We need a five-axis palletizing robot arm for a rental firm, on its own stand and with a twin carton clamp on the end. They hire these out to food and parcel halls for a season at a time, so each unit gets moved by truck, knocked about and run by people who met it last week. Plan on 400 a year.

It needs 3,195 mm of reach and 180 kg at the tool flange, gripper included. It takes two cartons at once, up to 35 kg each, 310 to 390 mm across the grip, up to 340 long and 250 to 450 high, and changes the gap between them by 40 mm on the way. Stacks start on a floor pallet and end 2 m up, with the gripper's middle as far as 2.5 m out, all the way round the arm. The base should turn at 120°/s. If air or power fails, nothing may drop. If any axis runs away into the end of its travel, no main part may break.

The stand, with whatever hangs on it, gets 1.25 by 1.5 m of floor, and the whole unit stays under 1.75 t. The arm must lift off the stand on truck forks 140 wide and 60 thick. Supply is 400 V three-phase and air at 6 bar; the control cabinet is a separate job. Protection is IP65, because they hose the place down. The flange follows ISO 9409-1-160-11-M10, since customers bring their own tools. We're a machining and welding shop. At this volume there are no dies or press tools, and our boring heads don't reach very large bores.

## Design

**What the brief loads onto the arm**

1. At full reach the 180 kg pull with 180 × 9.81 = 1,766 N. That is 1,766 × 2.845 m = 5.0 kNm about the shoulder (A2) and 1,766 × 1.5 m = 2.65 kNm about the elbow (A3), before the arm's own weight.
2. As drawn, the gripper weighs about 116 kg: 63 in aluminium plates and beams, 29 in spacer, rods and rails, 14 in bushes, cylinders and valves, 10 in hooks, pads and screws. Two cartons of 35 kg bring the flange to 186 kg.
3. Setting down a 250 mm carton as the top layer, with its top at 2 m, puts the wrist axis about 2.96 m above the floor. That height decides the stand.

**Reaching the far top corner**

4. The axes are 350 mm from turning axis to shoulder, 1,350 mm of link arm, 1,220 mm of forearm and 280 mm from wrist to flange axis. The link arm stops 5° above level, so the reach is 350 + 1,345 + 1,220 + 280 = 3,195 mm.
5. Standing on the floor, the shoulder is 675 mm up and the top layer is reachable only 1.8 m out. On a 900 mm pedestal with 30 mm pads it is 2.8 m. So the stand gets that height.
6. Parallel rods could keep the flange level without a motor. They put open pivots in cardboard dust, and one parallelogram goes dead every 180°, while the wrist needs 195° of travel. I drive the wrist (A5) instead. Its 10.3 kg motor adds 10.3 × 9.81 × 2.565 = 0.26 kNm at the shoulder, 5% of the payload's share.

**Five joints from two motor sizes**

7. Each joint is a bought two-stage cycloidal reducer whose main bearings also carry the joint. Three motors give 28 Nm and two give 11 Nm. At 85% efficiency:
   - A1: 28 × 244 × 0.85 = 5.8 kNm rated, 14 peak. I estimate 3,300 kgm² at full reach, so the peak gives 4.2 rad/s².
   - A2: 28 × 248 × 0.85 = 5.9 kNm, against an estimated 5 after balancing.
   - A3: 4.9 kNm, the reducer's limit, against an estimated 4.5 stretched out.
   - A5: 11 × 157 × 0.85 = 1.47 kNm, against 1,766 × 0.28 = 0.49 from the payload.
   - A6: 0.94 kNm. It holds no weight, only turns the gripper.
8. A1 and A6 have hollow reducers with offset motors, so cables pass up the middle.
9. Friction carries the joint torque. At A2, 28 M12 screws hold 28 × 55 kN × 0.15 × 0.138 m = 32 kNm, twice the peak. A3 holds 20 kNm against 12, and A5 6.2 against 3.6.

**Taking weight off the shoulder**

10. A hydraulic cylinder pulls behind the shoulder against two nitrogen accumulators. Bore 63 and rod 36 leave 2,099 mm²; at 175 bar that is 36.7 kN, and on a 0.21 m lever 7.7 kNm.
11. A steel spring with the same force line, 24 to 36.7 kN over 226 mm, stores 12 kJ. At about 200 J/kg that is 60 kg of wire, so it loses.
12. The barrel wall is 7.5 mm. At 210 bar its hoop stress is 21 × 31.5 / 7.5 = 88 MPa.

**Heavy near the floor, light at the end**

13. Base, column and link arm are ductile iron. Forearm and wrist are A356 aluminium, since iron there would weigh 2.7 times as much at the end of the lever. All five are cored sand castings, which give closed box sections without dies.
14. The base has two fork pockets of 160 × 72 mm. Eight M24 bolts and two pins hold it to the pads.

**Surviving a runaway**

15. A1 turns ±185°. A fixed stop cannot allow that: the lug alone takes 12° of the circle. So the lug pushes a sliding dog against an ear of the base.
16. The dog's middle is a mild steel tube, 42.4 × 4. A stalled motor loads it with 14 kNm / 0.29 m = 48 kN, or 100 MPa. In a runaway it folds at about 180 kN over 54 mm and takes 9.7 kJ, against an estimated 9.5. A2 has crush cups that take 180 kN × 36 mm = 6.5 kJ, against 6.2. A drive that still pushes adds 48 kN × 54 mm = 2.6 kJ at A1 and about as much at A2, so both parts fall short and must be longer, as must the counterbalance's stroke, which now only just outlasts A2's folded cup. Both are replaced afterwards.
17. A3 and A5 have only polyurethane blocks, for a stalled motor or a slow overrun. A6 has no stop; the controller alone limits it to ±350°.

**Turning 370° without wringing the cables**

18. Fourteen leads lie loose and greased in a hose that stands still with the base. Only two clamps grip them, one in the base and one in the column's deck. About 1.33 m is free to twist: 185° / 1.33 = 139°/m, for leads rated at 360°/m. Friction raises that near the deck, to an estimated 250°/m, which a run test must prove. A2, A3 and A5 are crossed in clamped conduits with slack bows; the gripper's three lines drop freely through A6.

**Holding two cartons**

19. Each clamp has one fixed jaw and one moving jaw on two 25 mm rods. The opening between pads runs from 437 to 277 mm. A 50 mm cylinder presses with 1,963 mm² × 0.6 MPa = 1,178 N, so a 35 kg carton at rest needs a friction of only 343 / 2,356 = 0.15.
20. Hooks swing under the moving side as a second hold. One clamp slides 50 mm on ball rails to change the gap.
21. Check valves trap the air in clamps and hooks. A spring-applied lock of 2,000 N holds the sliding clamp, which pulls an estimated 1,400 N.

**How it is made**

- Castings: milled, with reducer and motor seats jig-ground, as they are too wide for our boring heads.
- Pedestal: sawn 120 × 120 × 6 tube and laser-cut plate, welded; its corner plates are then milled to one plane and drilled in one jig.
- Gripper plates, brackets and covers: laser-cut, with accurate holes made in jigs.
- Pins, sleeves, flange and cylinder parts: turned; balance head, eyes and board box: milled.
- Bought: motors, reducers with their gears, accumulators, air cylinders, rails, bushes, valves, connectors and conduit clamps.

**Order of assembly and service**

1. Weld, machine and paint the pedestal; hang on the field box.
2. Pin and bolt the pads to the base, set it on the pedestal, and fit the A1 stop and connector panel.
3. Lower the column with its reducer and screw the carrier from below; add the hose guides, then the A1 motor.
4. Add link arm, forearm and wrist in turn, each with its reducers, and after each the motor of the joint just closed. The A6 motor goes on with the wrist, at the bench.
5. Pin on the counterbalance without pressure, then charge it.
6. Lay hose and leads with A1 at 0°, fill with oil and zero the axes.
7. Screw on the gripper through access holes in its adapter plate.

Crush parts unbolt without opening a reducer. The cable grease is renewed with the oil.

**Check against the brief**

- Reach: met, 3,195 mm. Payload: met by the drives but for A3, which has the least margin: its estimated 4.5 of 4.9 kNm must be worked out again with the thicker wrist and the new stops. Two full cartons: missed by 6 kg; top and adapter plates must be pocketed to save that and what larger hook cylinders add.
- Cartons: 277 to 437 mm across, 374 mm at the closest pitch and 533 mm of height under the bushes: met. Gap change: met, 50 mm.
- Bottom layer on a 150 mm pallet at 2.5 m: met, with the elbow at 86° of its 155°. Top layer at 2.5 m: met, 2.8 m. All round: met, 370°.
- Base speed: met, 137°/s at 5,570 rpm of the motor's 6,000.
- Air or power failure: valves and lock hold, the brakes aren't shown to; all to be tested. Brake torque isn't specified yet, and must exceed 5,000 / 248 = 20 Nm at A2 and 4,500 / 249 = 18 Nm at A3. The hooks alone hold 24 Nm / 0.098 m = 245 N at their tips, where a carton bears, well under a full one, so clamp friction must share. They need 50 mm cylinders instead of 32: 245 × (50 / 32)² = 598 N, 1.7 cartons, as long as the jaws still press and keep the carton from tipping off. The hooks also need 43 mm free below the carton to swing, so the first lift and the last drop are on friction alone.
- Runaway: missed on A1 and A2 until their crush parts are longer, then to be proved by crush tests; missed on A3 and A5 at full speed, and on A6, where nothing stops a runaway from tearing the gripper's lines. A3 and A5 need stronger lugs, with room for crush parts that fold before these break, and A6 a stop within the twist that its lines endure.
- Floor space: met, 1.12 × 1.29 m. Mass: met, an estimated 1,559 kg.
- Footing: unanchored, the stand tips. Full load at full reach pulls with 12.9 kNm; the weight holds 1,623 × 9.81 × 0.56 m = 8.9. Its feet take 16 M20 anchors, whose pull must be worked out; what the halls' floors bear is still to be asked of the buyer.
- Forks: the pockets fit; balance on the forks is to be tested.
- Truck moves and knocks: open; a folded pose with lashing points must be drawn, and the outer conduits tried for knocks. Ease for new crews rests on the controls, a separate job.
- IP65: drives, plugs and board box are sealed for it, to be tested. Missed at the open cable ways, and not claimed for the vented field box or the valve terminal. The connector box lies open to the hollow base and needs a wall with sealed grommets there; other cable ways get them only where their leads are clamped, so that the rest can twist. Field box and terminal must be IP65 types, the box with a breather of that rating for its air regulator instead of the vent.
- Supply: met, with 400 V motors and cylinders worked out at 6 bar. Flange: met, eleven M10 and a pin on 160 mm. The flange also carries a 125 mm circle.
- Volume: no piece needs dies or press tools; the jig-grinding hours for 400 a year must be worked out.
- Weak spots: I estimate ±54 MPa in the wrist's cove against about ±60 that the alloy endures, and local peaks of ±78 at the ear's screw holes. The peaks exceed that, so the wrist must be thickened at both places until it stays safely below, within what A3 can still carry. It needs a run test, and has little reserve for a tool that hangs lower. The jaws splay by an estimated 5 mm at their tips at full force. A6's full 350° twists the gripper's lines over well under a metre, more than the 360°/m that the leads through A1 are rated for, so the controller's limit must be cut to what their free length allows, or the lines lengthened.

The model that follows has none of these changes yet. The wrist, the hooks, the gripper's weight, the brakes' rating, the stops and the sealing must be put right before any robot is released.

design.py (build123d, millimetres) builds the pieces and their assembly, and ends with product, the parts list, where each made piece names the folder of its shop programs. Its other words: bodies: what moves as one, the first standing still; joins: how the copies of a body hold; joints: a tree, each at 0 in the pose drawn; stops: copies that meet at the end of a range; loops: pins that close a linkage; couples: gears, screws, belts and cables; followers: pushed along until they touch; cables: drawn only; order: each copy with the way it comes from, and how far; show: about six seconds of the product at work; stands: false if it is held, hung or bolted down; mounted: what a wall, door or bench holds; pushed: stays until it is moved on; carries: the load of its use; yearly: how many are made in a year; spec: the ratings, loads, sizes and flows of such a product; drives: what moves each axis; tools: tool points with their payload. Part 1 of 5:

FILE: design.py
"""Five-axis palletizing robot of 3,195 mm reach, on its pedestal, with a twin carton clamp.

Each link has its own frame: X forward, Y to the robot's left (the motor side), Z up.
"""
import contextlib
import functools
import math
from bisect import bisect
from itertools import accumulate
from typing import NamedTuple

from build123d import *


CUT = Mode.SUBTRACT
ON_FLOOR = (Align.CENTER, Align.CENTER, Align.MIN)
PITCH = {3: 0.5, 4: 0.7, 5: 0.8, 6: 1, 8: 1.25, 10: 1.5, 12: 1.75, 16: 2, 18: 1.5, 20: 2.5, 22: 1.5, 24: 3}
CLEAR = {3: 3.4, 4: 4.5, 5: 5.5, 6: 6.6, 8: 9, 10: 11, 12: 13.5, 16: 17.5, 20: 22, 24: 26}
HEAD_SEAT = {5: 10, 6: 11, 8: 15, 10: 18, 12: 20, 16: 26}
LEAD_IN, EDGE_BREAK = 1, 0.3  # cut edges are broken by the programs, and drawn square


class Holes(NamedTuple):
    """Like holes in one face, whose normal points out of the metal. kind: drill, tap or ream; seat: a counterbore's diameter and depth; fine: a fine thread's pitch."""
    face: Plane
    at: list
    d: float
    depth: float
    kind: str = "drill"
    through: bool = True
    seat: tuple = None
    fine: float = None

    @property
    def pitch(self):
        return self.fine or PITCH.get(self.d, 0)


def tapped(face, at, size, depth, through=False, fine=None):
    return Holes(face, at, size, depth, "tap", through, fine=fine)


def cleared(face, at, size, depth, sunk=0):
    return Holes(face, at, CLEAR[size], depth, seat=(HEAD_SEAT[size], sunk) if sunk else None)


def polar(r, angle, centre=(0, 0)):
    return centre[0] + r * math.cos(math.radians(angle)), centre[1] + r * math.sin(math.radians(angle))


def ring(d, count, start=None, centre=(0, 0)):
    """Places on a circle; half a step off the axes unless a start is given."""
    return [polar(d / 2, (180 / count if start is None else start) + 360 * k / count, centre) for k in range(count)]


def grid(us, vs):
    return [(u, v) for u in us for v in vs]


def both(size):
    return -size, size


def top(z, x=0, y=0):
    return Plane((x, y, z), (1, 0, 0), (0, 0, 1))


def under(z, x=0, y=0):
    return Plane((x, y, z), (1, 0, 0), (0, 0, -1))


def left(y, x=0, z=0):
    return Plane((x, y, z), (1, 0, 0), (0, 1, 0))


def right(y, x=0, z=0):
    return Plane((x, y, z), (1, 0, 0), (0, -1, 0))


def front(x, y=0, z=0):
    return Plane((x, y, z), (0, 1, 0), (1, 0, 0))


def back(x, y=0, z=0):
    return Plane((x, y, z), (0, -1, 0), (-1, 0, 0))


# ---------------------------------------------------------------- Sizes: axes
SHOULDER_X, SHOULDER_Z, LINK_LENGTH, FOREARM_LENGTH, WRIST_X, WRIST_DROP = 350, 675, 1350, 1220, 280, 250
SWING, LEAN, DIP, TWIST = 3, 25.5, -15, -3
A1_RANGE, A2_RANGE, A3_RANGE, A5_RANGE, A6_RANGE = (-185, 185), (-140, -5), (0, 155), (-120, 75), (-350, 350)  # the controller keeps the flange level with A5, and the gripper clear of the arm


# ---------------------------------------------------------------- Sizes: drives
class Plug(NamedTuple):
    """A keyed circular connector on an angled socket."""
    thread: int
    pitch: float
    socket: float  # the side of the socket's block
    d: float
    length: float
    gland: float


M40_PLUG, M23_PLUG, SIGNAL_PLUG, PLUG_THREAD = Plug(40, 1.5, 50, 46, 96, 28), Plug(23, 1, 32, 27, 56, 16), Plug(17, 1, 26, 22, 50, 12), 12  # for 80 A, for 30 A, and for the resolver


class Motor(NamedTuple):
    square: float
    corner: float  # across the corners
    length: float
    cap: float  # length of the resolver cap
    flange: float
    pilot: float
    circle: float
    screw: int
    shaft: float
    shoulder: float  # from the flange to the shaft's shoulder
    tip: float
    key: float
    end_screw: int
    journal: float
    bearing: tuple  # outside, width
    rotor: float
    brake: float  # length
    plug: Plug  # for power and brake


MAIN_MOTOR = Motor(190, 250, 280, 50, 12, 180, 215, 12, 32, 20, 58, 10, 10, 40, (80, 18), 104, 44, M40_PLUG)
WRIST_MOTOR = Motor(126, 162, 250, 32, 10, 110, 130, 8, 24, 20, 48, 8, 8, 30, (55, 13), 62, 38, M23_PLUG)
MOTOR_WALL, PILOT_DEPTH, KEY_RISE, MOTOR_RING, CARRIER_RING = 7, 4, 3, 2, 110
MOTOR_SEAM, MOTOR_RIB, CAP_SCREW = 1.2, (5, 2), (10, 5)  # the joints of the end shields; the ribs beside each flute; the heads of the cap's screws
SHAFT_OPENING, A5_OPENING, A6_PINION_ROOM = 76, 48, (64, 35)


class Reducer(NamedTuple):
    """A two-stage cycloidal reducer. z = 0 is the carrier's output face; the case and the spur stage lie above it."""
    outside: float
    case_screws: tuple  # circle, count, size
    spigot: float
    gap: float  # from the output face to the case
    flange: float
    carrier: float
    carrier_screws: tuple  # circle, count, size, thread depth
    bore: float  # of the case
    seal: float  # widths
    bearing: float
    disc: float
    gear: float
    pins: tuple  # circle, count, diameter
    throw: float
    journal: float
    cam: float
    module: float
    sun: int
    planet: int
    centre: float  # hole through carrier and discs

    @property
    def seat(self):
        return self.gap + self.flange

    @property
    def discs_from(self):
        return self.gap + self.seal + self.bearing

    @property
    def discs_to(self):
        return self.discs_from + 2 * self.disc + 3 * DISC_PLAY

    @property
    def length(self):
        return self.discs_to + self.bearing

    @property
    def gears_to(self):
        return self.length + GEAR_GAP + self.gear

    @property
    def crank_circle(self):
        return self.module * (self.sun + self.planet)

    @property
    def ratio(self):
        """Turns of the sun to one of the case, with the carrier held; one more with the case held."""
        return self.pins[1] * self.planet / self.sun


DISC_PLAY, GEAR_GAP, RUN_PLAY, SPIGOT_PLAY, O_RING, SUN_BEARING = 1, 2, 0.1, 0.04, 3, 10
MOTOR_PLAY, REDUCER_PLAY = 0.02, 0.03  # of their spigots: a sun runs within 0.025 of its axis. The H7 seats are too wide for the boring head and are jig-ground
OIL_PORT, OIL_CHANNEL, OIL_GAP = 6, (12, 3), 2  # each port opens into a channel behind bearings and pin ring, and into the gap behind the lip seal
R1 = Reducer(470, (436, 20, 16), 400, 22, 30, 350, (310, 12, 16, 29), 376, 12, 20, 16, 14, (356, 60, 10), 2, 36, 52, 2, 60, 60, 130)
R2 = Reducer(400, (372, 32, 12), 344, 22, 28, 300, (276, 30, 12, 25), 324, 12, 20, 17, 15, (304, 52, 10), 2, 40, 56, 2.25, 13, 62, 60)
R3 = Reducer(330, (304, 24, 10), 280, 20, 25, 240, (160, 16, 16, 27), 262, 10, 18, 16, 14, (244, 52, 8), 1.5, 32, 44, 1.75, 13, 62, 40)
R5 = Reducer(226, (204, 16, 8), 184, 15, 20, 150, (84, 6, 12, 20), 168, 8, 13, 11, 10, (154, 40, 6), 1.25, 18, 26, 1.25, 14, 55, 42)
R6 = Reducer(266, (236, 16, 8), 206, 5, 42, 172, (150, 12, 8, 14), 190, 8, 15, 13, 10, (178, 52, 5), 1, 16, 22, 1.25, 66, 36, 92)


class Stage(NamedTuple):
    """The spur pair between an offset motor and a hollow reducer, and the cable sleeve inside it."""
    module: float
    pinion: int
    wheel: int
    width: float
    wheel_at: float  # above the reducer's output face
    hub: float
    circle: float
    screw: int
    sleeve: tuple  # bore, outside, collar, length
    seal: tuple  # outside, width

    @property
    def distance(self):
        return self.module * (self.pinion + self.wheel) / 2


S1 = Stage(2.5, 24, 96, 25, 163, 110, 136, 8, (80, 90, 156, 208), (110, 12))
S6 = Stage(1.5, 36, 124, 20, 132, 78, 98, 6, (60, 68, 112, 185), (85, 10))
BACKLASH, COLLAR, WHEEL_SCREWS, END_WASHER, END_WASHERS = 0.2, 5, 6, 3, {8: 34, 10: 44, 16: 68}
STAGE_BACKLASH, TOOTH_CHAMFER = 0.1, 1
SEAL_LEAD_IN, SEAL_TRACK = (2.4, 7), 30  # on radius and length, to DIN 3760; the hardened end of a sleeve

# ---------------------------------------------------------------- Sizes: end stops and zeroing
BUFFER, BUFFER_T, BUFFER_SCREWS, OVERRUN = (50, 32), 30, grid(both(13), [0]), 2  # a lug meets its buffer 2 degrees past the range
DOG_TUBE = (42.4, 4, 80)  # outside, wall, length; it folds by 54 and takes 9.7 kJ, for the 9.5 kJ of A1 at full load, reach and speed
CRUSH_CUP, CUP_FLOOR, CUP_OVERRUN = (36, 4.5, 62), 6, 1  # it folds by 36, or 9 degrees, and takes 6.5 kJ, for the 6.2 kJ of A2 with its rotor and the fall
ABUTMENT = (56, 50)  # the cast post behind a buffer or cup, along the radius and round the axis; 180 kN bend its foot with 250 MPa
GAUGE_THREAD, GAUGE_LUG, GAUGE_T, GAUGE_GAP = 12, 44, 25, 4  # a cartridge's lug passes that far over the notch pin of the other link
NOTCH_HEAD, NOTCH_SHANK, NOTCH_DEPTH = (12, 5), (8, 8), 2
ZEROING = {"A1": 15, "A2": -60, "A3": 128, "A5": -60, "A6": 0}  # where each cartridge's pin finds its notch


def stop_face(axis, angle, radius, reach, way):
    """The face that lies squarely that far ahead of a lug's middle, when it has turned that way to the angle."""
    return Plane(axis.location * Rot(0, 0, angle) * Pos(radius, way * reach) * Rot(90 * way, 0, 0))


def buffer_seat(axis, angle, radius, lug, way):
    return tapped(stop_face(axis, angle + way * OVERRUN, radius, lug / 2 + BUFFER_T, way), BUFFER_SCREWS, 6, 12)


def cup_seat(axis, angle, radius, lug, way):
    return tapped(stop_face(axis, angle + way * CUP_OVERRUN, radius, lug / 2 + CRUSH_CUP[2], way), [(0, 0)], 8, 16)


def gauge_hole(face, at):
    return tapped(face, [at], GAUGE_THREAD, GAUGE_T, True)


def notch_hole(face, at=(0, 0)):
    return Holes(face, [at], NOTCH_SHANK[0], NOTCH_SHANK[1] + 1, "ream", False)


# ---------------------------------------------------------------- Sizes: pedestal
PEDESTAL, PEDESTAL_HEIGHT, TUBE, TUBE_RADIUS, LOWER_RAIL_Z = 1000, 900, 120, 12, 350
TUBE_WALL = 6
CORNER_PLATE, CORNER_PLATE_T, CORNER_PLATE_TIP, WELD_LAND = 350, 20, 130, 12
FOOT_PLATE, FOOT_PLATE_T, ANCHOR_AT = 240, 20, 90
LEG_AT = (PEDESTAL - TUBE) / 2
LEG_LENGTH = PEDESTAL_HEIGHT - CORNER_PLATE_T - TUBE - FOOT_PLATE_T
PAD_T, PAD_RADIUS = 30, 25
PAD_OUTLINE = [(400, -115), (490, -165), (590, -150), (590, 150), (490, 165), (400, 115)]  # outward along the diagonal, and across it
PAD_BOLTS, FOOT_BOLTS, FOOT_PIN = [(540, -118), (562, 0), (540, 118)], grid([456], both(60)), [(470, 0)]
CORNERS = (45, 135, 225, 315)
PIN_D, PIN_HEAD, PIN_SHANK = 20, 16, (16, 24)  # the two shouldered pins that locate the base
PAD_HOLES = [cleared(top(PAD_T), PAD_BOLTS, 16, PAD_T), tapped(top(PAD_T), FOOT_BOLTS, 24, PAD_T, True), Holes(top(PAD_T), FOOT_PIN, PIN_SHANK[0], PAD_T, "ream")]
CORNER_PLATE_HOLES = [tapped(top(CORNER_PLATE_T).rotated((0, 0, 45)), PAD_BOLTS, 16, CORNER_PLATE_T, True)]
FIELD_BOX, FIELD_BOX_AT, FIELD_DOOR, FIELD_SHEET, VENT = (220, 500, 500), (100, 400), 22, 1.5, 150  # deep, wide, high; its middle across and up
FIELD_GLANDS, GLAND_HEIGHT = [left(FIELD_BOX[2] / 2, u, 100) for u in (90, 130, 170, 210)], 22
FIELD_SCREWS = tapped(back(-PEDESTAL / 2, FIELD_BOX_AT[0], LOWER_RAIL_Z), grid(both(200), both(30)), 6, TUBE_WALL, True)

# ---------------------------------------------------------------- Sizes: base
# The 12.9 kNm of rated load and reach stress the casting with 65 MPa at most, and a lift of 18 kNm with 91 MPa; as cast it endures 120.
FOOTPRINT, FOOT_CORNER, FOOT_T, FOOT_RELIEF, FOOT_FROM = 830, 305, 35, 12, 205
GATE_PAD = (FOOTPRINT / 2 + 1, 70, 21)  # where the gate is milled off: face, width, height
SKIRT = [(30, 402, 478), (192, 268, 430)]  # height, half length, half width
SHOULDER_TOP, SHOULDER_EDGE, BASE_FLAT, NECK_D, BASE_TOP, PILOT = 218, 20, 406, 396, 232, 4
BASE_WALL, BASE_CEILING, SHOULDER_ROOT = 12, 195, 26  # the shoulder thickens from the wall to its root at the neck
BASE_RIB, BASE_RIB_Y, BASE_RIB_Z = 10, 196, 105  # two ribs carry the neck fore and aft, beside the fork pockets
CAST_DRAFT = 2
FORK_POCKET, FORK_POCKET_AT = (160, 72), (294, 138)
NUMBER_PLATE, NUMBER_FACE = (95, 35), Plane((0, BASE_FLAT - 2, 0.4 * BASE_TOP), (1, 0, 0), (0, BASE_TOP, 10))  # on the left flat
NICHE, NICHE_FLOOR, NICHE_BACK, NICHE_RADIUS = 150, 96, NECK_D / 2 + 14, 28  # the walled recess in the front
BOX_WIDTH, BOX_TOP, BOX_BACK, BOX_SLOPE, BOX_SWEEP, BOX_WALL, BOX_RIM = 392, 338, -452, 19, 322, 10, 26
COVER_T, GASKET_SHEET, GASKET_T = 3, 2, 1.6  # a gasket is squeezed by a fifth
PANEL_FACE = Plane((BOX_BACK, 0, BOX_TOP), (0, -1, 0), (-math.cos(math.radians(BOX_SLOPE)), 0, math.sin(math.radians(BOX_SLOPE))))
PANEL_FACE = PANEL_FACE.shift_origin(PANEL_FACE.from_local_coords((0, -152, 0))).offset(4)
PANEL, PANEL_OPENING = (330, 270), (280, 220)
PANEL_SCREWS = tapped(PANEL_FACE, grid((-152, 0, 152), both(122)) + grid(both(152), [0]), 6, 10)
LID_SCREWS = tapped(top(BOX_TOP), grid((-438, -336), (-172, 0, 172)), 6, 10)
FOOT_HOLES = [Holes(top(FOOT_T + 20).rotated((0, 0, a)), FOOT_BOLTS, CLEAR[24], FOOT_T + 20, seat=(50, 22)) for a in CORNERS]
FOOT_PINS = [Holes(under(0).rotated((0, 0, a)), FOOT_PIN, PIN_D, FOOT_T, "ream") for a in CORNERS[::2]]
A1_CARRIER_HOLES = cleared(under(BASE_CEILING), ring(*R1.carrier_screws[:2]), 16, BASE_TOP - BASE_CEILING, 2)
STOP_LUG, STOP_LUG_RADIUS = (312, 66, 36), 8  # on the column: reach, width at the tip, height
LUG_FLANK = A1_RANGE[1] + OVERRUN - 180  # its flanks lie flat on the trailing stop at either end of the travel
DOG_X, DOG_Z, DOG_CHEEK_T, DOG_BUFFER_T = -290, BASE_TOP + R1.seat + STOP_LUG[2] / 2 - 2, 10, 6  # the trailing stop, which the lug pushes along two bars; lug, tube and ear lie in one line
DOG_CHEEK = [(-26, -68), (51, -68), (51, 25), (-26, 25)]  # about the tube
DOG_BUFFER = [(-26, -68), (42, -68), (42, -24), (19, -24), (19, 22), (-26, 22)]
DOG_END = STOP_LUG[0] * math.sin(math.radians(LUG_FLANK)) + STOP_LUG[1] / 2 * math.cos(math.radians(LUG_FLANK))
DOG_HALF = DOG_TUBE[2] / 2 + DOG_CHEEK_T
DOG_TRAVEL = round(DOG_END) + DOG_HALF
STOP_BAR, STOP_BARS, STOP_BARS_AT = 16, grid(both(17), [0]), (8, -48)  # they only guide
STOP_EAR_X, STOP_EAR_Y = -215, (DOG_TRAVEL + DOG_HALF + DOG_BUFFER_T, 212)  # an ear's front and faces
STOP_FLOOR, STOP_WALL = 216, 22  # the floor and the back wall that tie the ears
STOP_EAR_BACK = -BOX_SWEEP - 2 * STOP_WALL
STOP_EAR_HEEL = STOP_EAR_BACK - (BOX_TOP - FOOT_T) * math.tan(math.radians(CAST_DRAFT))
STOP_EAR_FACES = [face(side * STOP_EAR_Y[1], DOG_X + STOP_BARS_AT[0], DOG_Z + STOP_BARS_AT[1]) for face, side in ((left, 1), (right, -1))]
STOP_BAR_HOLES = [Holes(face, STOP_BARS, STOP_BAR, STOP_EAR_Y[1] - STOP_EAR_Y[0], "ream") for face in STOP_EAR_FACES]
STOP_BAR_SCREWS = [tapped(face, [(0, 0)], 8, 16) for face in STOP_EAR_FACES]
A1_GAUGE_R, A1_GAUGE_ANGLE = 258, 130
NOTCH_SHELF, NOTCH_SHELF_T = [(-128, -14), (14, -14), (14, 14), (-60, 42), (-128, 42)], 10  # about the notch pin; the column's lug and the trailing stop pass under it
A1_NOTCH = Holes(top(BOX_TOP), [polar(A1_GAUGE_R, A1_GAUGE_ANGLE + ZEROING["A1"])], NOTCH_SHANK[0], NOTCH_SHELF_T, "ream")
BASE_CLAMP_HOLE = tapped(under(175, -300), [(0, 0)], 10, 17)
HOSE_GUIDES, HOSE_SPACER = [(-30, -30), (-120, -250)], 80  # two rings carry the hose's loop, on spacers between the carrier's screws: the angle of each about A1, and the hose's heading there
HOSE_GUIDE_HOLES = Holes(under(BASE_CEILING), [polar(R1.carrier_screws[0] / 2, -angle) for angle, _ in HOSE_GUIDES], 10, 19, "tap", False, A1_CARRIER_HOLES.seat)
BASE_HOLES = [*FOOT_HOLES, *FOOT_PINS, A1_CARRIER_HOLES, LID_SCREWS, PANEL_SCREWS, *STOP_BAR_HOLES, *STOP_BAR_SCREWS, A1_NOTCH, BASE_CLAMP_HOLE, HOSE_GUIDE_HOLES]

# ---------------------------------------------------------------- Sizes: column
TURRET_Z, TURRET_TOP, DECK_Z, DECK_D = BASE_TOP + R1.seat, 362, BASE_TOP + 225, 240
GEAR_ROOM = [(0, TURRET_Z), (195, TURRET_Z), (193, 368), (134, DECK_Z - 33), (0, DECK_Z - 33)]
NOTCH, NOTCH_Z = (27, 30, 30), TURRET_Z + 26  # deep, wide, high
CHEEK_FACE, CHEEK_FLOOR, CHEEK_RING, COLUMN_WALL = 25, 50, 410, 18
CHEEK = [(-185, 70, 175, 372, 470, 3), (-90, 36, 222, 358, 630, 4), (40, 30, 246, 355, 780, 4.5), (190, 28, 246, 400, 860, 4.5), (300, 28, 236, 452, 884, 4.5), (559, 28, 210, 466, 884, 4.5)]  # forward, sides, bottom, top, fullness
CHEEK_ROOM = (-75, CHEEK_FLOOR + COLUMN_WALL)  # its rear end and its inner side
RECESS = [(349, 682, 158), (262, 628, 112)]  # the two circles of the egg-shaped mouth
RATING_PLATE, RATING_FACE = (100, 70), left(248, 75, 630)  # on a cast pad
TAIL = [(372, -215, 76, -130, 170, (3, 4), 0), (455, -292, 76, -138, 186, (3, 5), 0), (550, -415, 74, -140, 190, (2.4, 5), 0), (625, -505, 72, -140, 186, (2, 5), 0), (695, -515, 70, -140, 172, (2, 5), 0)]  # longest on the parting
TAIL_WINDOW = [(-62, 636), (-345, 630), (-335, 585), (-165, 492)]
COLUMN_BLENDS = (10, 8)  # where tail and cheek grow out of the turret
BALANCE_PIVOT, BALANCE_FACE, PIVOT_BOSS, PIVOT_BOSS_LENGTH = (-440, 665), -150, 140, 115
PIVOT_D, PIVOT_SHANK, PIVOT_SEAT = 40, 50, 60  # 44 kN press the seat with 155 MPa
LINK_LUGS, LINK_LUG, LINK_LUG_TIP, LUG_ROOT = (126, -10), (212, 258, 44), 14, 90  # on the link arm: degrees from forward, over the top; from and to which radius, width
A2_STOP_R = sum(LINK_LUG[:2]) / 2
HARNESS_HOLE, HARNESS_EXIT = (48, 66, 580, 0.6, 0.55, 0.55, 56), (42, -88, 545, 0.55, -0.8, 0, 64)  # from the tail into the cheek, and out to the right: place, heading, diameter
SETTING_PADS, SETTING_PAD, SETTING_Z = grid((-55, 35), [115]), (16, 100), 888  # the casting stands on them while its turret is milled
A2_GAUGE_ANGLE = ZEROING["A2"] + 90 - LINK_LUGS[1]  # below forward
A1_GAUGE = gauge_hole(top(BOX_TOP + NOTCH_HEAD[1] + GAUGE_GAP + GAUGE_T), polar(A1_GAUGE_R, A1_GAUGE_ANGLE))
A2_GAUGE = gauge_hole(left(LINK_LUG_TIP + NOTCH_HEAD[1] + GAUGE_GAP + GAUGE_T, SHOULDER_X, SHOULDER_Z), polar(A2_STOP_R, A2_GAUGE_ANGLE))
A1_CASE_HOLES = tapped(under(TURRET_Z), ring(*R1.case_screws[:2]), 16, STOP_LUG[2], True)
A1_MOTOR_HOLES = tapped(top(DECK_Z, -S1.distance), ring(MAIN_MOTOR.circle, 4), 12, 21)
MOTOR_PAD = (196, 26)  # its ring, and its four ears
A1_FILLER = Holes(top(DECK_Z), [(-24, -76)], 22, DECK_Z - GEAR_ROOM[-1][1], "tap", seat=(30, 2))
# The cheek is clamped on the carrier by 28 x 55 kN; at a friction of 0.15 it holds 32 kNm, twice the drive's peak. The pilot centres it, and one diamond pin clocks it.
A2_DOWEL, A2_DOWELS = (12, 24), ring(R2.carrier_screws[0], 2)  # the carrier is sold with two pin holes; the upper one is used
A2_CARRIER_HOLES = cleared(left(CHEEK_FLOOR, SHOULDER_X, SHOULDER_Z), [(u, v) for u, v in ring(*R2.carrier_screws[:2]) if abs(u) > A2_DOWEL[0]], 12, CHEEK_FLOOR - CHEEK_FACE, 2)
A2_DOWEL_HOLES = Holes(right(CHEEK_FACE, SHOULDER_X, SHOULDER_Z), A2_DOWELS[:1], A2_DOWEL[0], A2_DOWEL[1] / 2 + 1, "ream", False)
A2_MOTOR_HOLES = tapped(left(CHEEK_FLOOR, SHOULDER_X, SHOULDER_Z), ring(MAIN_MOTOR.circle, 4), 12, CHEEK_FLOOR - CHEEK_FACE, True)
A2_CUP_HOLES = [cup_seat(right(LINK_LUG_TIP - CRUSH_CUP[0] / 2, SHOULDER_X, SHOULDER_Z), lug - end - 90, A2_STOP_R, LINK_LUG[2], way) for lug, end, way in zip(LINK_LUGS, A2_RANGE, (1, -1))]
COLUMN_PIVOT_HOLE = tapped(right(BALANCE_FACE + PIVOT_SEAT, *BALANCE_PIVOT), [(0, 0)], 16, 34)
COLUMN_CLAMP_HOLE = tapped(left(192, -215, 668), [(0, 0)], 10, 16)
TAIL_BRACKET, TAIL_BRACKET_T = [(-270, 555), (-212, 492), (-335, 408), (-392, 468)], 8
TAIL_POST, TAIL_POST_AT = (36, 135), (-345, 452)  # holds the conduit clear of the accumulators
TAIL_BRACKET_SCREWS = tapped(right(-142), [(-272, 528), (-242, 496)], 10, 20)
COLUMN_HOLES = [A1_CASE_HOLES, A1_MOTOR_HOLES, A1_FILLER, A1_GAUGE, A2_GAUGE, A2_CARRIER_HOLES, A2_DOWEL_HOLES, A2_MOTOR_HOLES, *A2_CUP_HOLES, COLUMN_PIVOT_HOLE, COLUMN_CLAMP_HOLE, TAIL_BRACKET_SCREWS]

# ---------------------------------------------------------------- Sizes: link arm
LINK = [(-168, -165, -75, 60, 3), (-120, -245, -55, 118, 3.5), (-50, -312, -48, 152, 4), (60, -342, -55, 166, 4.5), (180, -360, -92, 170, 5), (320, -380, -138, 160, 5), (520, -404, -172, 143, 5),
        (750, -418, -188, 131, 5), (1000, -410, -194, 128, 5), (1200, -384, -192, 135, 5), (1500, -352, -188, 148, 5)]  # height, outer and inner side, half width, fullness
LINK_WALL = 15
HEEL_WALL, HEEL_CORNER = [(-150, -123), (-280, -90), (-280, -123)], [(60, -125), (140, -75), (140, -125)]  # the core is bevelled, to keep the wall where the heel turns in
LINK_BEVEL = {180: 22, 320: 52, 520: 60, 750: 58, 1000: 50, 1200: 20}  # the flats along its two inner edges: height, leg
HUB_D, HUB_FACE, HUB_BACK, HUB_FLOOR = 408, CHEEK_FACE - R2.seat, -134, -118
ELBOW_FACE, ELBOW_BOSS, ELBOW_FLOOR = -155, 276, -194
CRANK_PIN, CRANK_BOSS = (-215, -2), 88  # the counterbalance's pin on the link arm
SIGHT_HOLE, SIGHT_FACE = (905, 50), -192  # height, diameter; the side of the arm there
PIN_PAD = 68  # the machined face round each pivot pin
LINK_PORTS = [(110, -366, 130), (LINK_LENGTH, -384, 190)]  # height, face, opening
PORT_RIM = 22
LINK_PORT_SCREWS = [tapped(right(y, 0, z), ring(d + PORT_RIM, 6), 6, 12) for z, y, d in LINK_PORTS]
LINK_CLAMP_HOLES = [tapped(right(y, 30, z), [(0, 0)], 10, 16) for z, y in ((380, -398), (1060, -416))]
A2_CASE_HOLES = tapped(left(HUB_FACE), ring(*R2.case_screws[:2]), 12, 26)
A3_CARRIER_HOLES = cleared(right(ELBOW_FLOOR, 0, LINK_LENGTH), ring(*R3.carrier_screws[:2]), 16, ELBOW_FACE - ELBOW_FLOOR, 2)  # 16 x 103 kN hold 20 kNm, 1.6 times the drive's peak
FOREARM_LUGS, FOREARM_LUG, FOREARM_LUG_TIP = (158, -4), (178, 222, 36), -148
A3_POST_TOP, A3_GAUGE_R = ELBOW_FACE + R3.seat - GAUGE_GAP - NOTCH_HEAD[1], 216
A3_BUFFER_HOLES = [buffer_seat(right(A3_POST_TOP - BUFFER[1] / 2, 0, LINK_LENGTH), lug - end + 90, sum(FOREARM_LUG[:2]) / 2, FOREARM_LUG[2], way) for lug, end, way in zip(FOREARM_LUGS, A3_RANGE, (1, -1))]
A2_NOTCH, A3_NOTCH = notch_hole(left(LINK_LUG_TIP), polar(A2_STOP_R, -LINK_LUGS[1])), notch_hole(left(A3_POST_TOP, 0, LINK_LENGTH), (0, A3_GAUGE_R))
A2_FILLER = tapped(Plane(Rot(0, -30, 0) * front(HUB_D / 2 + 2, -102).location), [(0, 0)], 22, 46, True)
LINK_PIVOT_HOLE = tapped(right(BALANCE_FACE + PIVOT_SEAT, *CRANK_PIN), [(0, 0)], 16, 34)
CORE_PLUG, CORE_PLUG_SHOULDER = (75, 12), (66, 24)  # shuts the A3 oil room; the oil presses it on a shoulder of that bore, at that depth
LINK_HOLES = [A2_CASE_HOLES, A3_CARRIER_HOLES, *A3_BUFFER_HOLES, A2_NOTCH, A3_NOTCH, A2_FILLER, LINK_PIVOT_HOLE, *LINK_PORT_SCREWS, *LINK_CLAMP_HOLES]

# ---------------------------------------------------------------- Sizes: forearm
FOREARM = [(-160, -100, 88, 160, 5), (60, -100, 88, 160, 5), (220, -104, 80, 150, 5), (420, -116, 56, 134, 5), (640, -134, 22, 121, 5), (860, -150, -6, 113, 5), (1060, -156, -16, 110, 4.5),
           (1329, -140, -14, 109, 4)]  # along, right and left side, half height, fullness
CREASE = [(120, 95, 30), (420, 62, 26), (720, 6, 18)]  # the ridge along the motor side: along, crest, depth
FOREARM_BEVEL = {220: 22, 420: 50, 640: 48, 860: 44, 1060: 20}  # the flats along its two edges on the motor side: along, leg
FOREARM_WALL, FOREARM_ROOM = 12, (95, 1150)
FOREARM_FACE, ELBOW_MOTOR_FACE, ELBOW_D, ELBOW_PAD = ELBOW_FACE + R3.seat, 95, 336, 262
ELBOW_ROOM = [(0, FOREARM_FACE), (135, FOREARM_FACE), (133, 30), (108, 62), (0, 62)]
EAR_FACE = 58
NOSE_FACE, NOSE_D, NOSE_FLOOR = EAR_FACE - R5.seat, 230, -112
WRIST_LUGS, WRIST_LUG, A5_POST_ANGLE, A5_POST_TOP = (43.5, -68.5), (124, 168, 30), 190, 46
A5_STOP_R, A3_GAUGE_ANGLE = sum(WRIST_LUG[:2]) / 2, 180 - ZEROING["A3"]
A5_GAUGE_R, WRIST_LUGS_TOP = 138, 122  # the wrist stands on its two upper lugs while its drum is milled
FOREARM_PORTS = [(400, -124, 80), (900, -160, 80)]  # along, face, opening
FOREARM_PORT_SCREWS = [tapped(right(y, x), ring(d + PORT_RIM, 4), 6, 12) for x, y, d in FOREARM_PORTS]
FOREARM_CLAMP_HOLES = [tapped(right(y, x, -52), [(0, 0)], 10, 16) for x, y in ((640, -146), (1040, -166))]
LOAD_PADS, LOAD_PAD, LOAD_PAD_Z = (-88, 215), (40, 120), 168  # for a supplementary load
LOAD_HOLES = tapped(top(LOAD_PAD_Z, 0, -10), grid(LOAD_PADS, both(35)), 10, 16)
FOREARM_TOP_CLAMP = tapped(top(LOAD_PAD_Z - 6, 140, -20), [(0, 0)], 10, 17)
A3_GAUGE = gauge_hole(left(FOREARM_FACE + GAUGE_T), polar(A3_GAUGE_R, A3_GAUGE_ANGLE))
A5_BUFFER_HOLES = [buffer_seat(right(A5_POST_TOP - BUFFER[1] / 2, FOREARM_LENGTH), lug - end, A5_STOP_R, WRIST_LUG[2], way) for lug, end, way in zip(WRIST_LUGS, A5_RANGE, (1, -1))]
A5_NOTCH = notch_hole(left(A5_POST_TOP, FOREARM_LENGTH), polar(A5_GAUGE_R, -A5_POST_ANGLE))
A3_FILLER = tapped(Plane(Rot(0, 22, 0) * back(2 - ELBOW_D / 2, -10).location), [(0, 0)], 22, 38, True)  # with the forearm level it leaves a quarter of the room as air: 0.3 bar after 50 K
A5_FILLER = tapped(right(-148, FOREARM_LENGTH, 45), [(0, 0)], 22, 148 + NOSE_FLOOR, True)
A3_CASE_HOLES = tapped(right(FOREARM_FACE), ring(*R3.case_screws[:2]), 10, 24)
A3_MOTOR_HOLES = tapped(left(ELBOW_MOTOR_FACE), ring(MAIN_MOTOR.circle, 4), 12, 21)
A5_CASE_HOLES = tapped(left(NOSE_FACE, FOREARM_LENGTH), ring(*R5.case_screws[:2]), 8, 18)
FOREARM_HOLES = [A3_CASE_HOLES, A3_MOTOR_HOLES, A3_GAUGE, A3_FILLER, A5_CASE_HOLES, *A5_BUFFER_HOLES, A5_NOTCH, A5_FILLER, LOAD_HOLES, *FOREARM_PORT_SCREWS, *FOREARM_CLAMP_HOLES, FOREARM_TOP_CLAMP]

# ---------------------------------------------------------------- Sizes: wrist
FLANGE_D, FLANGE_T, FLANGE_PILOT, FLANGE_RIM = 200, 18, (100, 6), 3  # ISO 9409-1-160-11-M10, with the 125 circle inside it
TOOL_BOLTS, TOOL_DOWEL = ring(160, 12, 0)[1:], ring(160, 12, 0)[:1]
TOOL_PIN, TOOL_PIN_HEAD = (10, 20), 9  # the pilot centres the gripper, and this diamond pin, captive between two blind holes, clocks it
A6_FACE = FLANGE_T - WRIST_DROP
DRUM_D, DRUM_BOTTOM, DRUM_TOP = 280, A6_FACE + R6.seat, -50
DRUM_ROOM = [(0, DRUM_BOTTOM), (98, DRUM_BOTTOM), (98, -158), (122, -146), (120, -88), (108, -76), (0, -76)]
EAR_D, EAR_MOTOR_FACE, A5_MOTOR_TURN = 212, 100, -15
BRIDGE = [(-72, -70), (10, -150), (110, DRUM_BOTTOM + 3), (290, DRUM_BOTTOM + 3), (290, -120), (185, -54), (140, -12), (76, 76)]
BUTTRESS, BUTTRESS_FACE = [(-66, -68), (18, -147), (112, DRUM_BOTTOM + 6), (285, DRUM_BOTTOM + 6), (285, -130), (183, -58), (137, -15), (74, 72)], 136
MOTOR_COVE = [(0, EAR_MOTOR_FACE), (103, EAR_MOTOR_FACE), (133, BUTTRESS_FACE), (175, BUTTRESS_FACE), (175, 150), (0, 150)]  # the buttress cups the A5 motor, and runs out into the ear
BRIDGE_BLEND, A6_SEAT_DEPTH = 12, 32  # where the bridge's inner side meets the drum; the reducer's bore runs out into the gear room
BRIDGE_POCKET = [(92, -112), (92, -150), (120, -158), (185, -158), (185, -110), (128, -76)]
MOTOR_BULGE = [(0, -160), (26, -152), (56, -122), (78, -82), (83, DRUM_TOP), (0, DRUM_TOP)]
BULGE_ROOM = [(0, -134), (18, -130), (42, -106), (44, -84), (0, -84)]
A5_MOTOR_FACE = Plane(left(EAR_MOTOR_FACE).location * Rot(0, 0, -A5_MOTOR_TURN))
# The ear is clamped on the carrier by 6 x 55 kN and 16 x 25 kN, on washers that press it with 180 MPa; at a friction of 0.15 it holds 6.2 kNm.
A5_CARRIER_HOLES = Holes(left(EAR_MOTOR_FACE - PILOT_DEPTH - 1), ring(*R5.carrier_screws[:2]), CLEAR[12], EAR_MOTOR_FACE - PILOT_DEPTH - 1 - EAR_FACE, seat=(24.5, 16))
A5_OUTER_HOLES = Holes(left(EAR_MOTOR_FACE), [at for k, at in enumerate(ring(136, 20, 45 - A5_MOTOR_TURN)) if k % 5], CLEAR[8], EAR_MOTOR_FACE - EAR_FACE, seat=(16.5, 12))  # between the motor's screws
A5_MOTOR_HOLES = tapped(A5_MOTOR_FACE, ring(WRIST_MOTOR.circle, 4), 8, 17)
A6_MOTOR_HOLES = tapped(top(DRUM_TOP, WRIST_X, S6.distance), ring(WRIST_MOTOR.circle, 4), 8, 17)
A6_CASE_HOLES = tapped(under(DRUM_BOTTOM, WRIST_X), ring(*R6.case_screws[:2]), 8, 20)
A6_FILLER = tapped(top(DRUM_TOP, WRIST_X), [(-45, -72)], 22, DRUM_TOP - DRUM_ROOM[-1][1], True)
A5_GAUGE = gauge_hole(left(A5_POST_TOP + NOTCH_HEAD[1] + GAUGE_GAP + GAUGE_T), polar(A5_GAUGE_R, -A5_POST_ANGLE - ZEROING["A5"]))
WRIST_CLAMP_HOLE = tapped(top(DRUM_TOP, 178, -40), [(0, 0)], 10, 17)
BULKHEAD_SCREWS = tapped(top(DRUM_TOP, WRIST_X).rotated((0, 0, -40)), grid([104], both(28)), 8, 14)
WRIST_HOLES = [A5_CARRIER_HOLES, A5_OUTER_HOLES, A5_MOTOR_HOLES, A5_GAUGE, A6_MOTOR_HOLES, A6_CASE_HOLES, A6_FILLER, BULKHEAD_SCREWS, WRIST_CLAMP_HOLE]
FLANGE_SCREWS = cleared(under(0), ring(*R6.carrier_screws[:2]), 8, FLANGE_T, 9)
FLANGE_HOLES = [FLANGE_SCREWS, tapped(under(0), TOOL_BOLTS + ring(125, 6, 0), 10, FLANGE_T, True), Holes(under(0), TOOL_DOWEL + [polar(62.5, 30)], TOOL_PIN[0], TOOL_PIN[1] - TOOL_PIN_HEAD, "ream", False)]
GAUGE_HOLDER, GAUGE_HOLDER_R = (70, 20), FLANGE_D / 2 + NOTCH_HEAD[1] + GAUGE_GAP  # wide, thick; under the two rear screws of the A6 case
GAUGE_HOLDER_SCREWS = cleared(under(R6.gap - GAUGE_HOLDER[1]), sorted(ring(*R6.case_screws[:2]))[:2], 8, GAUGE_HOLDER[1])
A6_GAUGE = gauge_hole(back(-GAUGE_HOLDER_R - GAUGE_T), (0, R6.gap - GAUGE_HOLDER[1] / 2))
A6_NOTCH = notch_hole(back(-FLANGE_D / 2), (0, FLANGE_T + A6_GAUGE.at[0][1]))

BULKHEAD, BULKHEAD_T = [(88, -45), (150, -75), (212, -75), (212, 75), (150, 75), (88, 45)], 4
BULKHEAD_PORTS, COUPLING_D = [(186, -50), (186, 0), (186, 50)], 20
CONDUITS = {"Conduit": 54, "Harness": 42, "Branch": 28, "Hose": 76}  # outside diameters: gripper's supply, motor harness, its branches, and the hose through A1
HOLDER_FOOT, FITTING_THREAD, BUNDLE = 16, 50, 38  # a conduit fitting's clamp grips the bundle of motor cables
HOSE_BORE, HOSE_BEND, HOSE_END = 66, 133, BASE_TOP + S1.sleeve[3] - 25  # the hose, of corrugated PA6, stands still with the base and ends inside the A1 sleeve

# ---------------------------------------------------------------- Sizes: connectors and board
SOCKET_PITCH = 58
MOTOR_SOCKETS, DATA_SOCKET = [(SOCKET_PITCH * k, 48, 43, 113) for k in range(-2, 2)], (2 * SOCKET_PITCH, 58, 43, 93)  # place on the panel, width, height; bulkhead housings 16B and 10B, screws at 32 x 103 and 32 x 83
PANEL_SOCKETS = list(zip(("Motor", "Motor", "Motor", "Wrist", "Data"), (*MOTOR_SOCKETS, DATA_SOCKET)))  # A1, A2, A3, both wrist motors, and the board
PANEL_PORTS, EARTH_STUD = grid([120], (-10, -50, -90)), (-120, -50)
BOARD, BOARD_T, BOARD_AT, BOARD_POSTS, STANDOFF = (160, 76), 1.6, (0, -62), grid((-74, 0, 74), both(32)), (4.2, 12)
BOARD_PLUGS, BOARD_INLET = grid(range(-60, 61, 30), [-22]), (58, 25)
BOARD_BOX, BOARD_ROOM = (196, 92, 48), (170, 80, 44)  # outside and inside; the sockets' 150 mm pigtails are plugged in first, and fold over the board
LEAD_SOCKET, LEAD_PLUG = (16, 6, 8), (15, 45)  # M12 connectors: the socket's mounting thread, its height over the box and its depth inside
BOARD_BOX_HOLES = [tapped(under(0), grid(both(91.5), both(30)), 4, 9), Holes(top(BOARD_BOX[2]), [*BOARD_PLUGS, BOARD_INLET], LEAD_SOCKET[0] + 0.2, BOARD_BOX[2] - BOARD_ROOM[2])]

# ---------------------------------------------------------------- Sizes: counterbalance
BALANCE_Y, BALANCE_BORE, BALANCE_TUBE, BALANCE_ROD, BALANCE_STROKE, BALANCE_SHUT = -210, 63, 78, 36, 266, 572  # the stroke outlasts a folded crush cup
EYE_D, EYE_WIDTH, EYE_NECK, EYE_REACH, EYE_BEARING = 84, 38, 46, 75, (PIVOT_D, 62, 40)  # needle bearing NA6908
EYE_BORE = EYE_BEARING[1] - 0.024  # N6: at most 0.022 reaches the raceway, of the 0.045 to 0.070 of a C3 bearing
STUD, STUD_LENGTH, PISTON_T, PIVOT_COLLAR, PIVOT_WASHER = 24, 24, 44, PIN_PAD - 1, 10  # collar and end washer are wider than the eye's bore, and keep it on its bearing
EYE_GAP, EYE_NUT = 18, 12  # the rear eye is turned until the accumulators stand upright, and locked by its nut
PISTON_SEAL, GUIDE_BAND, GUIDE_BANDS = (52, 4.2), (58, 9.7), (4, 30.3)  # grooves to ISO 7425-1 and ISO 10766: root, width; where the bands begin
CYLINDER_FOOT, TUBE_SEAT, HEAD_SOCKET, TIE_RODS = (132, 24), 5, 10, grid(both(37), both(37))
MANIFOLD, MANIFOLD_END, ACCUMULATOR_AT, ACCUMULATOR = (250, 102, 58), 44, 103, (124, 168)
GLAND, GALLERY = (48, 44), (9, 22)  # the rod gland's seat, and the oil gallery's bore and height
WIPER, ROD_PASSAGE, TIE_ROD = (46, 7), BALANCE_ROD + 0.2, 396  # the gland backs on a gap of 0.12
BARREL_LENGTH = BALANCE_STROKE + PISTON_T + TUBE_SEAT
ROD_LENGTH = BALANCE_SHUT - 2 * EYE_REACH - EYE_GAP - CYLINDER_FOOT[1] - PISTON_T
EYE_THREAD = tapped(front(EYE_REACH), [(0, 0)], STUD, STUD_LENGTH + 3)
PISTON_THREAD = tapped(top(PISTON_T), [(0, 0)], STUD, STUD_LENGTH + 2)  # blind, so that no oil passes along it
BREATHER, BREATHER_WAY, BREATHER_AT = (12, 10, 28, 26), 8, 24  # the air side's filter: thread, its length, the cap's diameter and height; the bore and radius of its way into the barrel
BREATHER_PORT = tapped(front(CYLINDER_FOOT[0] / 2, 0, (CYLINDER_FOOT[1] - TUBE_SEAT) / 2), [(0, 0)], BREATHER[0], BREATHER[1] + 3, fine=1.5)  # it points down
FOOT_THREADS = [tapped(top(CYLINDER_FOOT[1] - TUBE_SEAT), TIE_RODS, 12, CYLINDER_FOOT[1] - TUBE_SEAT, True), BREATHER_PORT]

FOOT_GALLERIES = [Holes(BREATHER_PORT.face, [(0, 0)], BREATHER_WAY, CYLINDER_FOOT[0] / 2 - BREATHER_AT + 5, through=False), Holes(top(CYLINDER_FOOT[1]), [(BREATHER_AT, 0)], BREATHER_WAY - 1, 15, through=False)]
MANIFOLD_TIES = cleared(under(0), TIE_RODS, 12, MANIFOLD[2])
MANIFOLD_PORTS = tapped(under(0), grid(both(ACCUMULATOR_AT), [0]), 18, 15)
MANIFOLD_GAUGE = tapped(right(-MANIFOLD[1] / 2, 0, GALLERY[1]), [(0, 0)], 10, 10, True, 1)
MANIFOLD_PLUGS = [tapped(face(side * MANIFOLD[0] / 2, 0, GALLERY[1]), [(0, 0)], 10, 10, True, 1) for face, side in ((front, 1), (back, -1))]
MANIFOLD_GALLERIES = [Holes(h.face, h.at, GALLERY[0], h.face.origin.dot(h.face.z_dir) - GLAND[0] / 2 + 2) for h in (*MANIFOLD_PLUGS, MANIFOLD_GAUGE)]

# ---------------------------------------------------------------- Sizes: gripper (X clamps, Y runs along the jaws, Z = 0 at the tool flange)
SPACER_HEIGHT, SPACER_TUBE, SPACER_WALL, SPACER_T, SPACER_HEAD, SPACER_FOOT, SPACER_WINDOW = 172, 127, 6, 15, 190, 230, (50, 84)
SPACER_BOLTS, SPACER_BORE = ring(208, 8), 80  # a driver passes the spacer's head
DRIVER_HOLE = 18  # the flange's screws and their key come up through adapter plate and spacer foot
PLATE_T, BEAM, BEAMS_X, BEAM_END, REAR_BEAM_END = 15, (40, 80), (252, -245), 300, 440
SLOT, BEAM_CORES = (8, 4, 19, 12), grid([0], both(20))  # T-slot: mouth, lip, width, depth
BEAM_TOP = -SPACER_HEIGHT - PLATE_T
BEAM_Z, BEAM_BOTTOM = BEAM_TOP - BEAM[1] / 2, BEAM_TOP - BEAM[1]
ADAPTER_WIDTH, ADAPTER_SCREWS = 300, range(-120, 121, 60)
RAIL, RAIL_SCREWS, CARRIAGE, CARRIAGE_SCREWS = (20, 590, 17.5), range(-270, 271, 60), (44, 76, 30), grid(both(16), both(18))  # size 20 ball guide
CARRIAGES_Y = (-64, 24)  # two to a clamp on each rail: the 500 Nm of a fast loaded swing press each with 2.9 kN, of 27 kN
UNIT_Y, UNIT_TOP, UNIT_WIDTH = 192, BEAM_BOTTOM - CARRIAGE[2], 216
FIXED_JAW_X, MOVING_JAW_X, FRONT_PLATE_X, SIDE_PLATE_END = -315, 132, 470, 400
JAW_WIDTH, FIXED_JAW_BOTTOM, MOVING_JAW_Z, FRONT_PLATE_BOTTOM = 285, -905, (-835, -322), -398
JAW_SLOTS, JAW_SLOT_W, JAW_PAD_TOP, JAW_PAD_T, RIB_PITCH = (-77, 0, 77), 16, -505, 5, 16
ROD_Z, ROD_Y, GUIDE_D, BUSH = -362, 80, 25, (40, 112, 62, 8, 51)  # LMF25L: body, length, flange, its thickness, screw circle
FIXED_JAW_T = 20  # at 1,180 N the jaws splay 5 at their tips
CLAMP_STROKE, HOOK_STROKE, PITCH_TRAVEL = 160, 100, (-10, 40)
CLAMP_BORE, CLAMP_SQUARE, CLAMP_LENGTH, CLAMP_SCREWS = 50, 64, 106 + CLAMP_STROKE, grid(both(23.25), both(23.25))  # ISO 15552, bore 50
JAW_RIB, JAW_RIB_T, JAW_RIB_Y = [(0, -335), (0, -720), (16, -720), (70, -400), (70, -335)], 12, 128
JAW_BLOCK, BUSH_PLATE = (96, 70), (46, 137, 72)  # a bush plate's inner and outer side, and its height
HINGE_X, HINGE_Z, HOOK_BAR, HOOK_BAR_LENGTH, HINGE_BLOCK, HINGE_PIN = 174, -815, 25, 200, (36, 24), (12, 50)
HOOK_REACH, HOOK_FINGER, HOOK_FINGERS, HOOK_T, HOOK_BEND = 105, (20, 85), (-120, 0, 120), 5, 8
HOOK_ARM, HOOK_PIVOT_Z, LEVER_T, CLEVIS_PIN = HOOK_STROKE / 2, -455, 12, (10, 28)
PITCH_X, PITCH_LUG, PITCH_LUG_Y, PITCH_LENGTH = 80, (50, 88), -98, 100
PITCH_BORE, PITCH_CAP, ROD_LOCK = 63, 16, 50  # the lock holds 2,000 N anywhere in the stroke; clamp and carton pull 1,400 N at full speed and reach
VALVES, VALVES_X, VALVE_SCREWS = (84, 200, 34), -168, grid([0], both(90))
VALVE_PITCH, VALVE_Z = 22, 22 - SPACER_HEIGHT
JAW_FACE, JAW_TOP, COMB_BACK = MOVING_JAW_X + PLATE_T, UNIT_TOP + 6, 70
BUSH_PLATE_X = JAW_FACE + JAW_RIB[-1][0]  # a second pair of bushes takes the jaw's tilt, 1,350 N each at a standstill, of 3,140 N
HINGE_Y = (HOOK_BAR_LENGTH + HINGE_BLOCK[0]) / 2 + 0.3

SPACER_HEAD_HOLES = [cleared(under(-SPACER_T), TOOL_BOLTS, 10, SPACER_T), Holes(top(0), TOOL_DOWEL, 10, 10, "ream", False)]
SPACER_FOOT_HOLES = cleared(top(SPACER_T), SPACER_BOLTS, 10, SPACER_T)
ADAPTER_HOLES = [cleared(top(-SPACER_HEIGHT), grid(BEAMS_X, ADAPTER_SCREWS), 6, PLATE_T), tapped(top(-SPACER_HEIGHT), SPACER_BOLTS, 10, PLATE_T, True), tapped(top(-SPACER_HEIGHT, VALVES_X), VALVE_SCREWS, 6, PLATE_T, True)]
END_PLATE_HOLES = [cleared(left(BEAM_END + PLATE_T, BEAMS_X[0], BEAM_Z), BEAM_CORES, 8, PLATE_T), tapped(back(BEAMS_X[1] + BEAM[0] / 2, BEAM_END + PLATE_T / 2, BEAM_Z), BEAM_CORES, 8, 22),
                   Holes(left(BEAM_END + PLATE_T, PITCH_X, BEAM_Z), [(0, 0)], 30.5, PLATE_T)]
REAR_BEAM_HOLES = cleared(back(-BEAM[0] / 2, BEAM_END + PLATE_T / 2), BEAM_CORES, 8, BEAM[0])
CLAMP_PLATE = (40, 72, 10)  # bridges the rear beam's slots under the heads of these screws: 2 x 25 kN on 2,200 mm2
CLAMP_PLATE_HOLES = cleared(top(CLAMP_PLATE[2]), BEAM_CORES, 8, CLAMP_PLATE[2])
SIDE_SCREWS = (320, 380)
SIDE_PLATE_HOLES = [cleared(right(-BEAM_END - PLATE_T), [(x, BEAM_Z + v) for x in BEAMS_X for _, v in BEAM_CORES] + grid(SIDE_SCREWS, [UNIT_TOP - PLATE_T / 2]), 8, PLATE_T)]
EDGE_SCREWS = grid((-85, -28, 28, 85), [UNIT_TOP - PLATE_T / 2])
TOP_PLATE_HOLES = [cleared(under(UNIT_TOP - PLATE_T), [(x + u, v - y) for x, y in grid(BEAMS_X, CARRIAGES_Y) for u, v in CARRIAGE_SCREWS], 5, PLATE_T), cleared(under(UNIT_TOP - PLATE_T, PITCH_X, PITCH_LUG_Y), grid(both(15), [0]), 8, PLATE_T),
                   tapped(front(FRONT_PLATE_X), EDGE_SCREWS, 8, 18), tapped(back(FIXED_JAW_X), EDGE_SCREWS, 8, 18), tapped(right(-UNIT_WIDTH / 2), grid(SIDE_SCREWS, [UNIT_TOP - PLATE_T / 2]), 8, 18)]
GUIDES = grid(both(ROD_Y), [ROD_Z])
FRONT_PLATE_HOLES = [cleared(front(FRONT_PLATE_X + PLATE_T), EDGE_SCREWS + [(u, ROD_Z + v) for u, v in CLAMP_SCREWS], 8, PLATE_T), cleared(front(FRONT_PLATE_X + PLATE_T), GUIDES, 10, PLATE_T)]
PAD_SCREWS = tapped(front(FIXED_JAW_X), grid(both(110), [JAW_PAD_TOP + 3 - RIB_PITCH * k for k in (1, 13, 23)]), 3, 8)  # their heads lie between the ribs
FIXED_JAW_HOLES = [cleared(back(FIXED_JAW_X - FIXED_JAW_T), EDGE_SCREWS, 8, FIXED_JAW_T), cleared(back(FIXED_JAW_X - FIXED_JAW_T), GUIDES, 10, FIXED_JAW_T), PAD_SCREWS]
JAW_BLOCK_HOLES = cleared(back(FIXED_JAW_X - FIXED_JAW_T - PLATE_T), EDGE_SCREWS[1:3], 8, PLATE_T)
RIB_SCREWS, BRACKET_SCREWS, BLOCK_SCREWS = grid([0], (-370, -480, -620)), grid([0], (HOOK_PIVOT_Z - 18, HOOK_PIVOT_Z + 18)), grid(both(10), [HINGE_Z])
MOVING_JAW_HOLES = [cleared(back(MOVING_JAW_X), [(y + u, v) for ys, at in ((both(JAW_RIB_Y), RIB_SCREWS), ([0], BRACKET_SCREWS), (both(HINGE_Y), BLOCK_SCREWS)) for y in ys for u, v in at], 6, PLATE_T, 8),
                    tapped(front(JAW_FACE), [p for c in GUIDES for p in ring(BUSH[4], 4, centre=c)], 5, PLATE_T, True), tapped(front(JAW_FACE), [(0, ROD_Z)], 16, PLATE_T, True, 1.5)]
RIB_HOLES, BRACKET_HOLES, BLOCK_HOLES = (tapped(back(JAW_FACE), at, 6, 10.5) for at in (RIB_SCREWS, BRACKET_SCREWS, BLOCK_SCREWS))
RIB_FRONT_HOLES = tapped(front(BUSH_PLATE_X, 0, ROD_Z), grid([0], (-20, 0, 20)), 6, 12)
BUSH_PLATE_HOLES = [cleared(front(PLATE_T, JAW_RIB_Y), RIB_FRONT_HOLES.at, 6, PLATE_T), tapped(back(0, ROD_Y), ring(BUSH[4], 4), 5, PLATE_T, True)]
BRACKET_PIN = Holes(right(-LEVER_T / 2), [(HINGE_X + HOOK_ARM, HOOK_PIVOT_Z)], CLEVIS_PIN[0], LEVER_T, "ream")
BLOCK_BORE = Holes(right(-HINGE_BLOCK[0] / 2), [(HINGE_X, HINGE_Z)], HINGE_PIN[0] + 2, HINGE_BLOCK[0], "ream")
LEVER_SCREWS, COMB_SCREWS = grid(both(6), [0]), grid([0], both(60))
LEVER_HOLES = [Holes(right(-LEVER_T / 2), [(HOOK_ARM, HOOK_ARM)], CLEVIS_PIN[0], LEVER_T, "ream"), tapped(under(HOOK_BAR / 2), LEVER_SCREWS, 5, 12.5)]
HOOK_BAR_HOLES = [tapped(under(-HOOK_BAR / 2), COMB_SCREWS, 8, HOOK_BAR, True), cleared(under(-HOOK_BAR / 2), LEVER_SCREWS, 5, HOOK_BAR),
                  *(Holes(f, [(0, 0)], HINGE_PIN[0], 22, "ream", False) for f in (left(HOOK_BAR_LENGTH / 2), right(-HOOK_BAR_LENGTH / 2)))]
PITCH_LUG_HOLES = [tapped(under(UNIT_TOP), grid(both(15), [0]), 8, 18), tapped(left(PLATE_T / 2, 0, BEAM_Z), [(0, 0)], 16, PLATE_T, True, 1.5)]
LOOP_BRACKET, LOOP_BRACKET_FACE = (50, 130), back(BEAMS_X[1] - BEAM[0] / 2 - PLATE_T, -130, BEAM_Z)  # carries the loop that feeds the sliding clamp
LOOP_BRACKET_HOLES = [cleared(LOOP_BRACKET_FACE, BEAM_CORES, 6, PLATE_T), tapped(LOOP_BRACKET_FACE, [(0, 62)], 10, PLATE_T, True)]
LOOP_CLAMP_HOLE = tapped(top(UNIT_TOP, -292), [(0, 0)], 10, PLATE_T, True)


# ---------------------------------------------------------------- Lofted bodies
def outline_at(x, y0, y1, z0, z1, n, mid, slope):
    """The outline across X at x: y0 to y1 wide at height mid, z0 to z1 high. n: 2 an ellipse, 3 full, 6 nearly square; (above, below) if they differ. Both halves lean in from mid by slope, the draft."""
    y, half, edges = (y0 + y1) / 2, (y1 - y0) / 2, []
    for high, power in zip((z1 - mid, z0 - mid), n if isinstance(n, tuple) else (n, n)):
        lean = min(slope * abs(high), 0.6 * half)
        turns = [k * math.pi / 400 for k in range(401)]
        rise = [abs(math.sin(t)) ** (2 / power) if 0 < k < 400 else 0 for k, t in enumerate(turns)]
        fine = [Vector(x, y + (half - lean * r) * math.copysign(abs(math.cos(t)) ** (2 / power), math.cos(t)), mid + high * r) for t, r in zip(turns, rise)]
        run = [0, *accumulate((b - a).length for a, b in zip(fine, fine[1:]))]
        spots = [(bisect(run, s := run[-1] * k / 12) - 1, s) for k in range(1, 12)]
        points = [fine[0], *(fine[i] + (fine[i + 1] - fine[i]) * ((s - run[i]) / (run[i + 1] - run[i])) for i, s in spots), fine[-1]]
        ways = [Vector(0, -lean, way * high).normalized() * (run[-1] / 12) for way in (1, -1)]
        edges.append(Edge.make_spline(points, ways, parameters=list(range(13)), scale=False))
    return Wire(edges)


def rounded(s, depth, how):
    """Rows that close the end s over depth: a "dome", a barrel about "y" or "z" (which narrows at its tip, for draft), or "flat" with an edge of that radius."""
    x, y0, y1, z0, z1, n, mid = s
    y, out = (y0 + y1) / 2, []
    for f in (0.12, 0.2, 0.3, 0.4, 0.5, 0.6, 0.7, 0.8, 0.87, 0.93, 0.97, 0.99, 1):
        fy, fz = {"dome": (f, f), "y": (1, f), "z": (f, 1 - (1 - f) ** 4 * 1.3), "flat": (1, 1)}[how]
        edge = abs(depth) * (1 - f) * (how == "flat")
        out.append((x + depth * (1 - math.sqrt(1 - f * f)), y + (y0 - y) * fy + edge, y + (y1 - y) * fy - edge, mid + (z0 - mid) * fz + edge, mid + (z1 - mid) * fz - edge, n, mid))
    return out
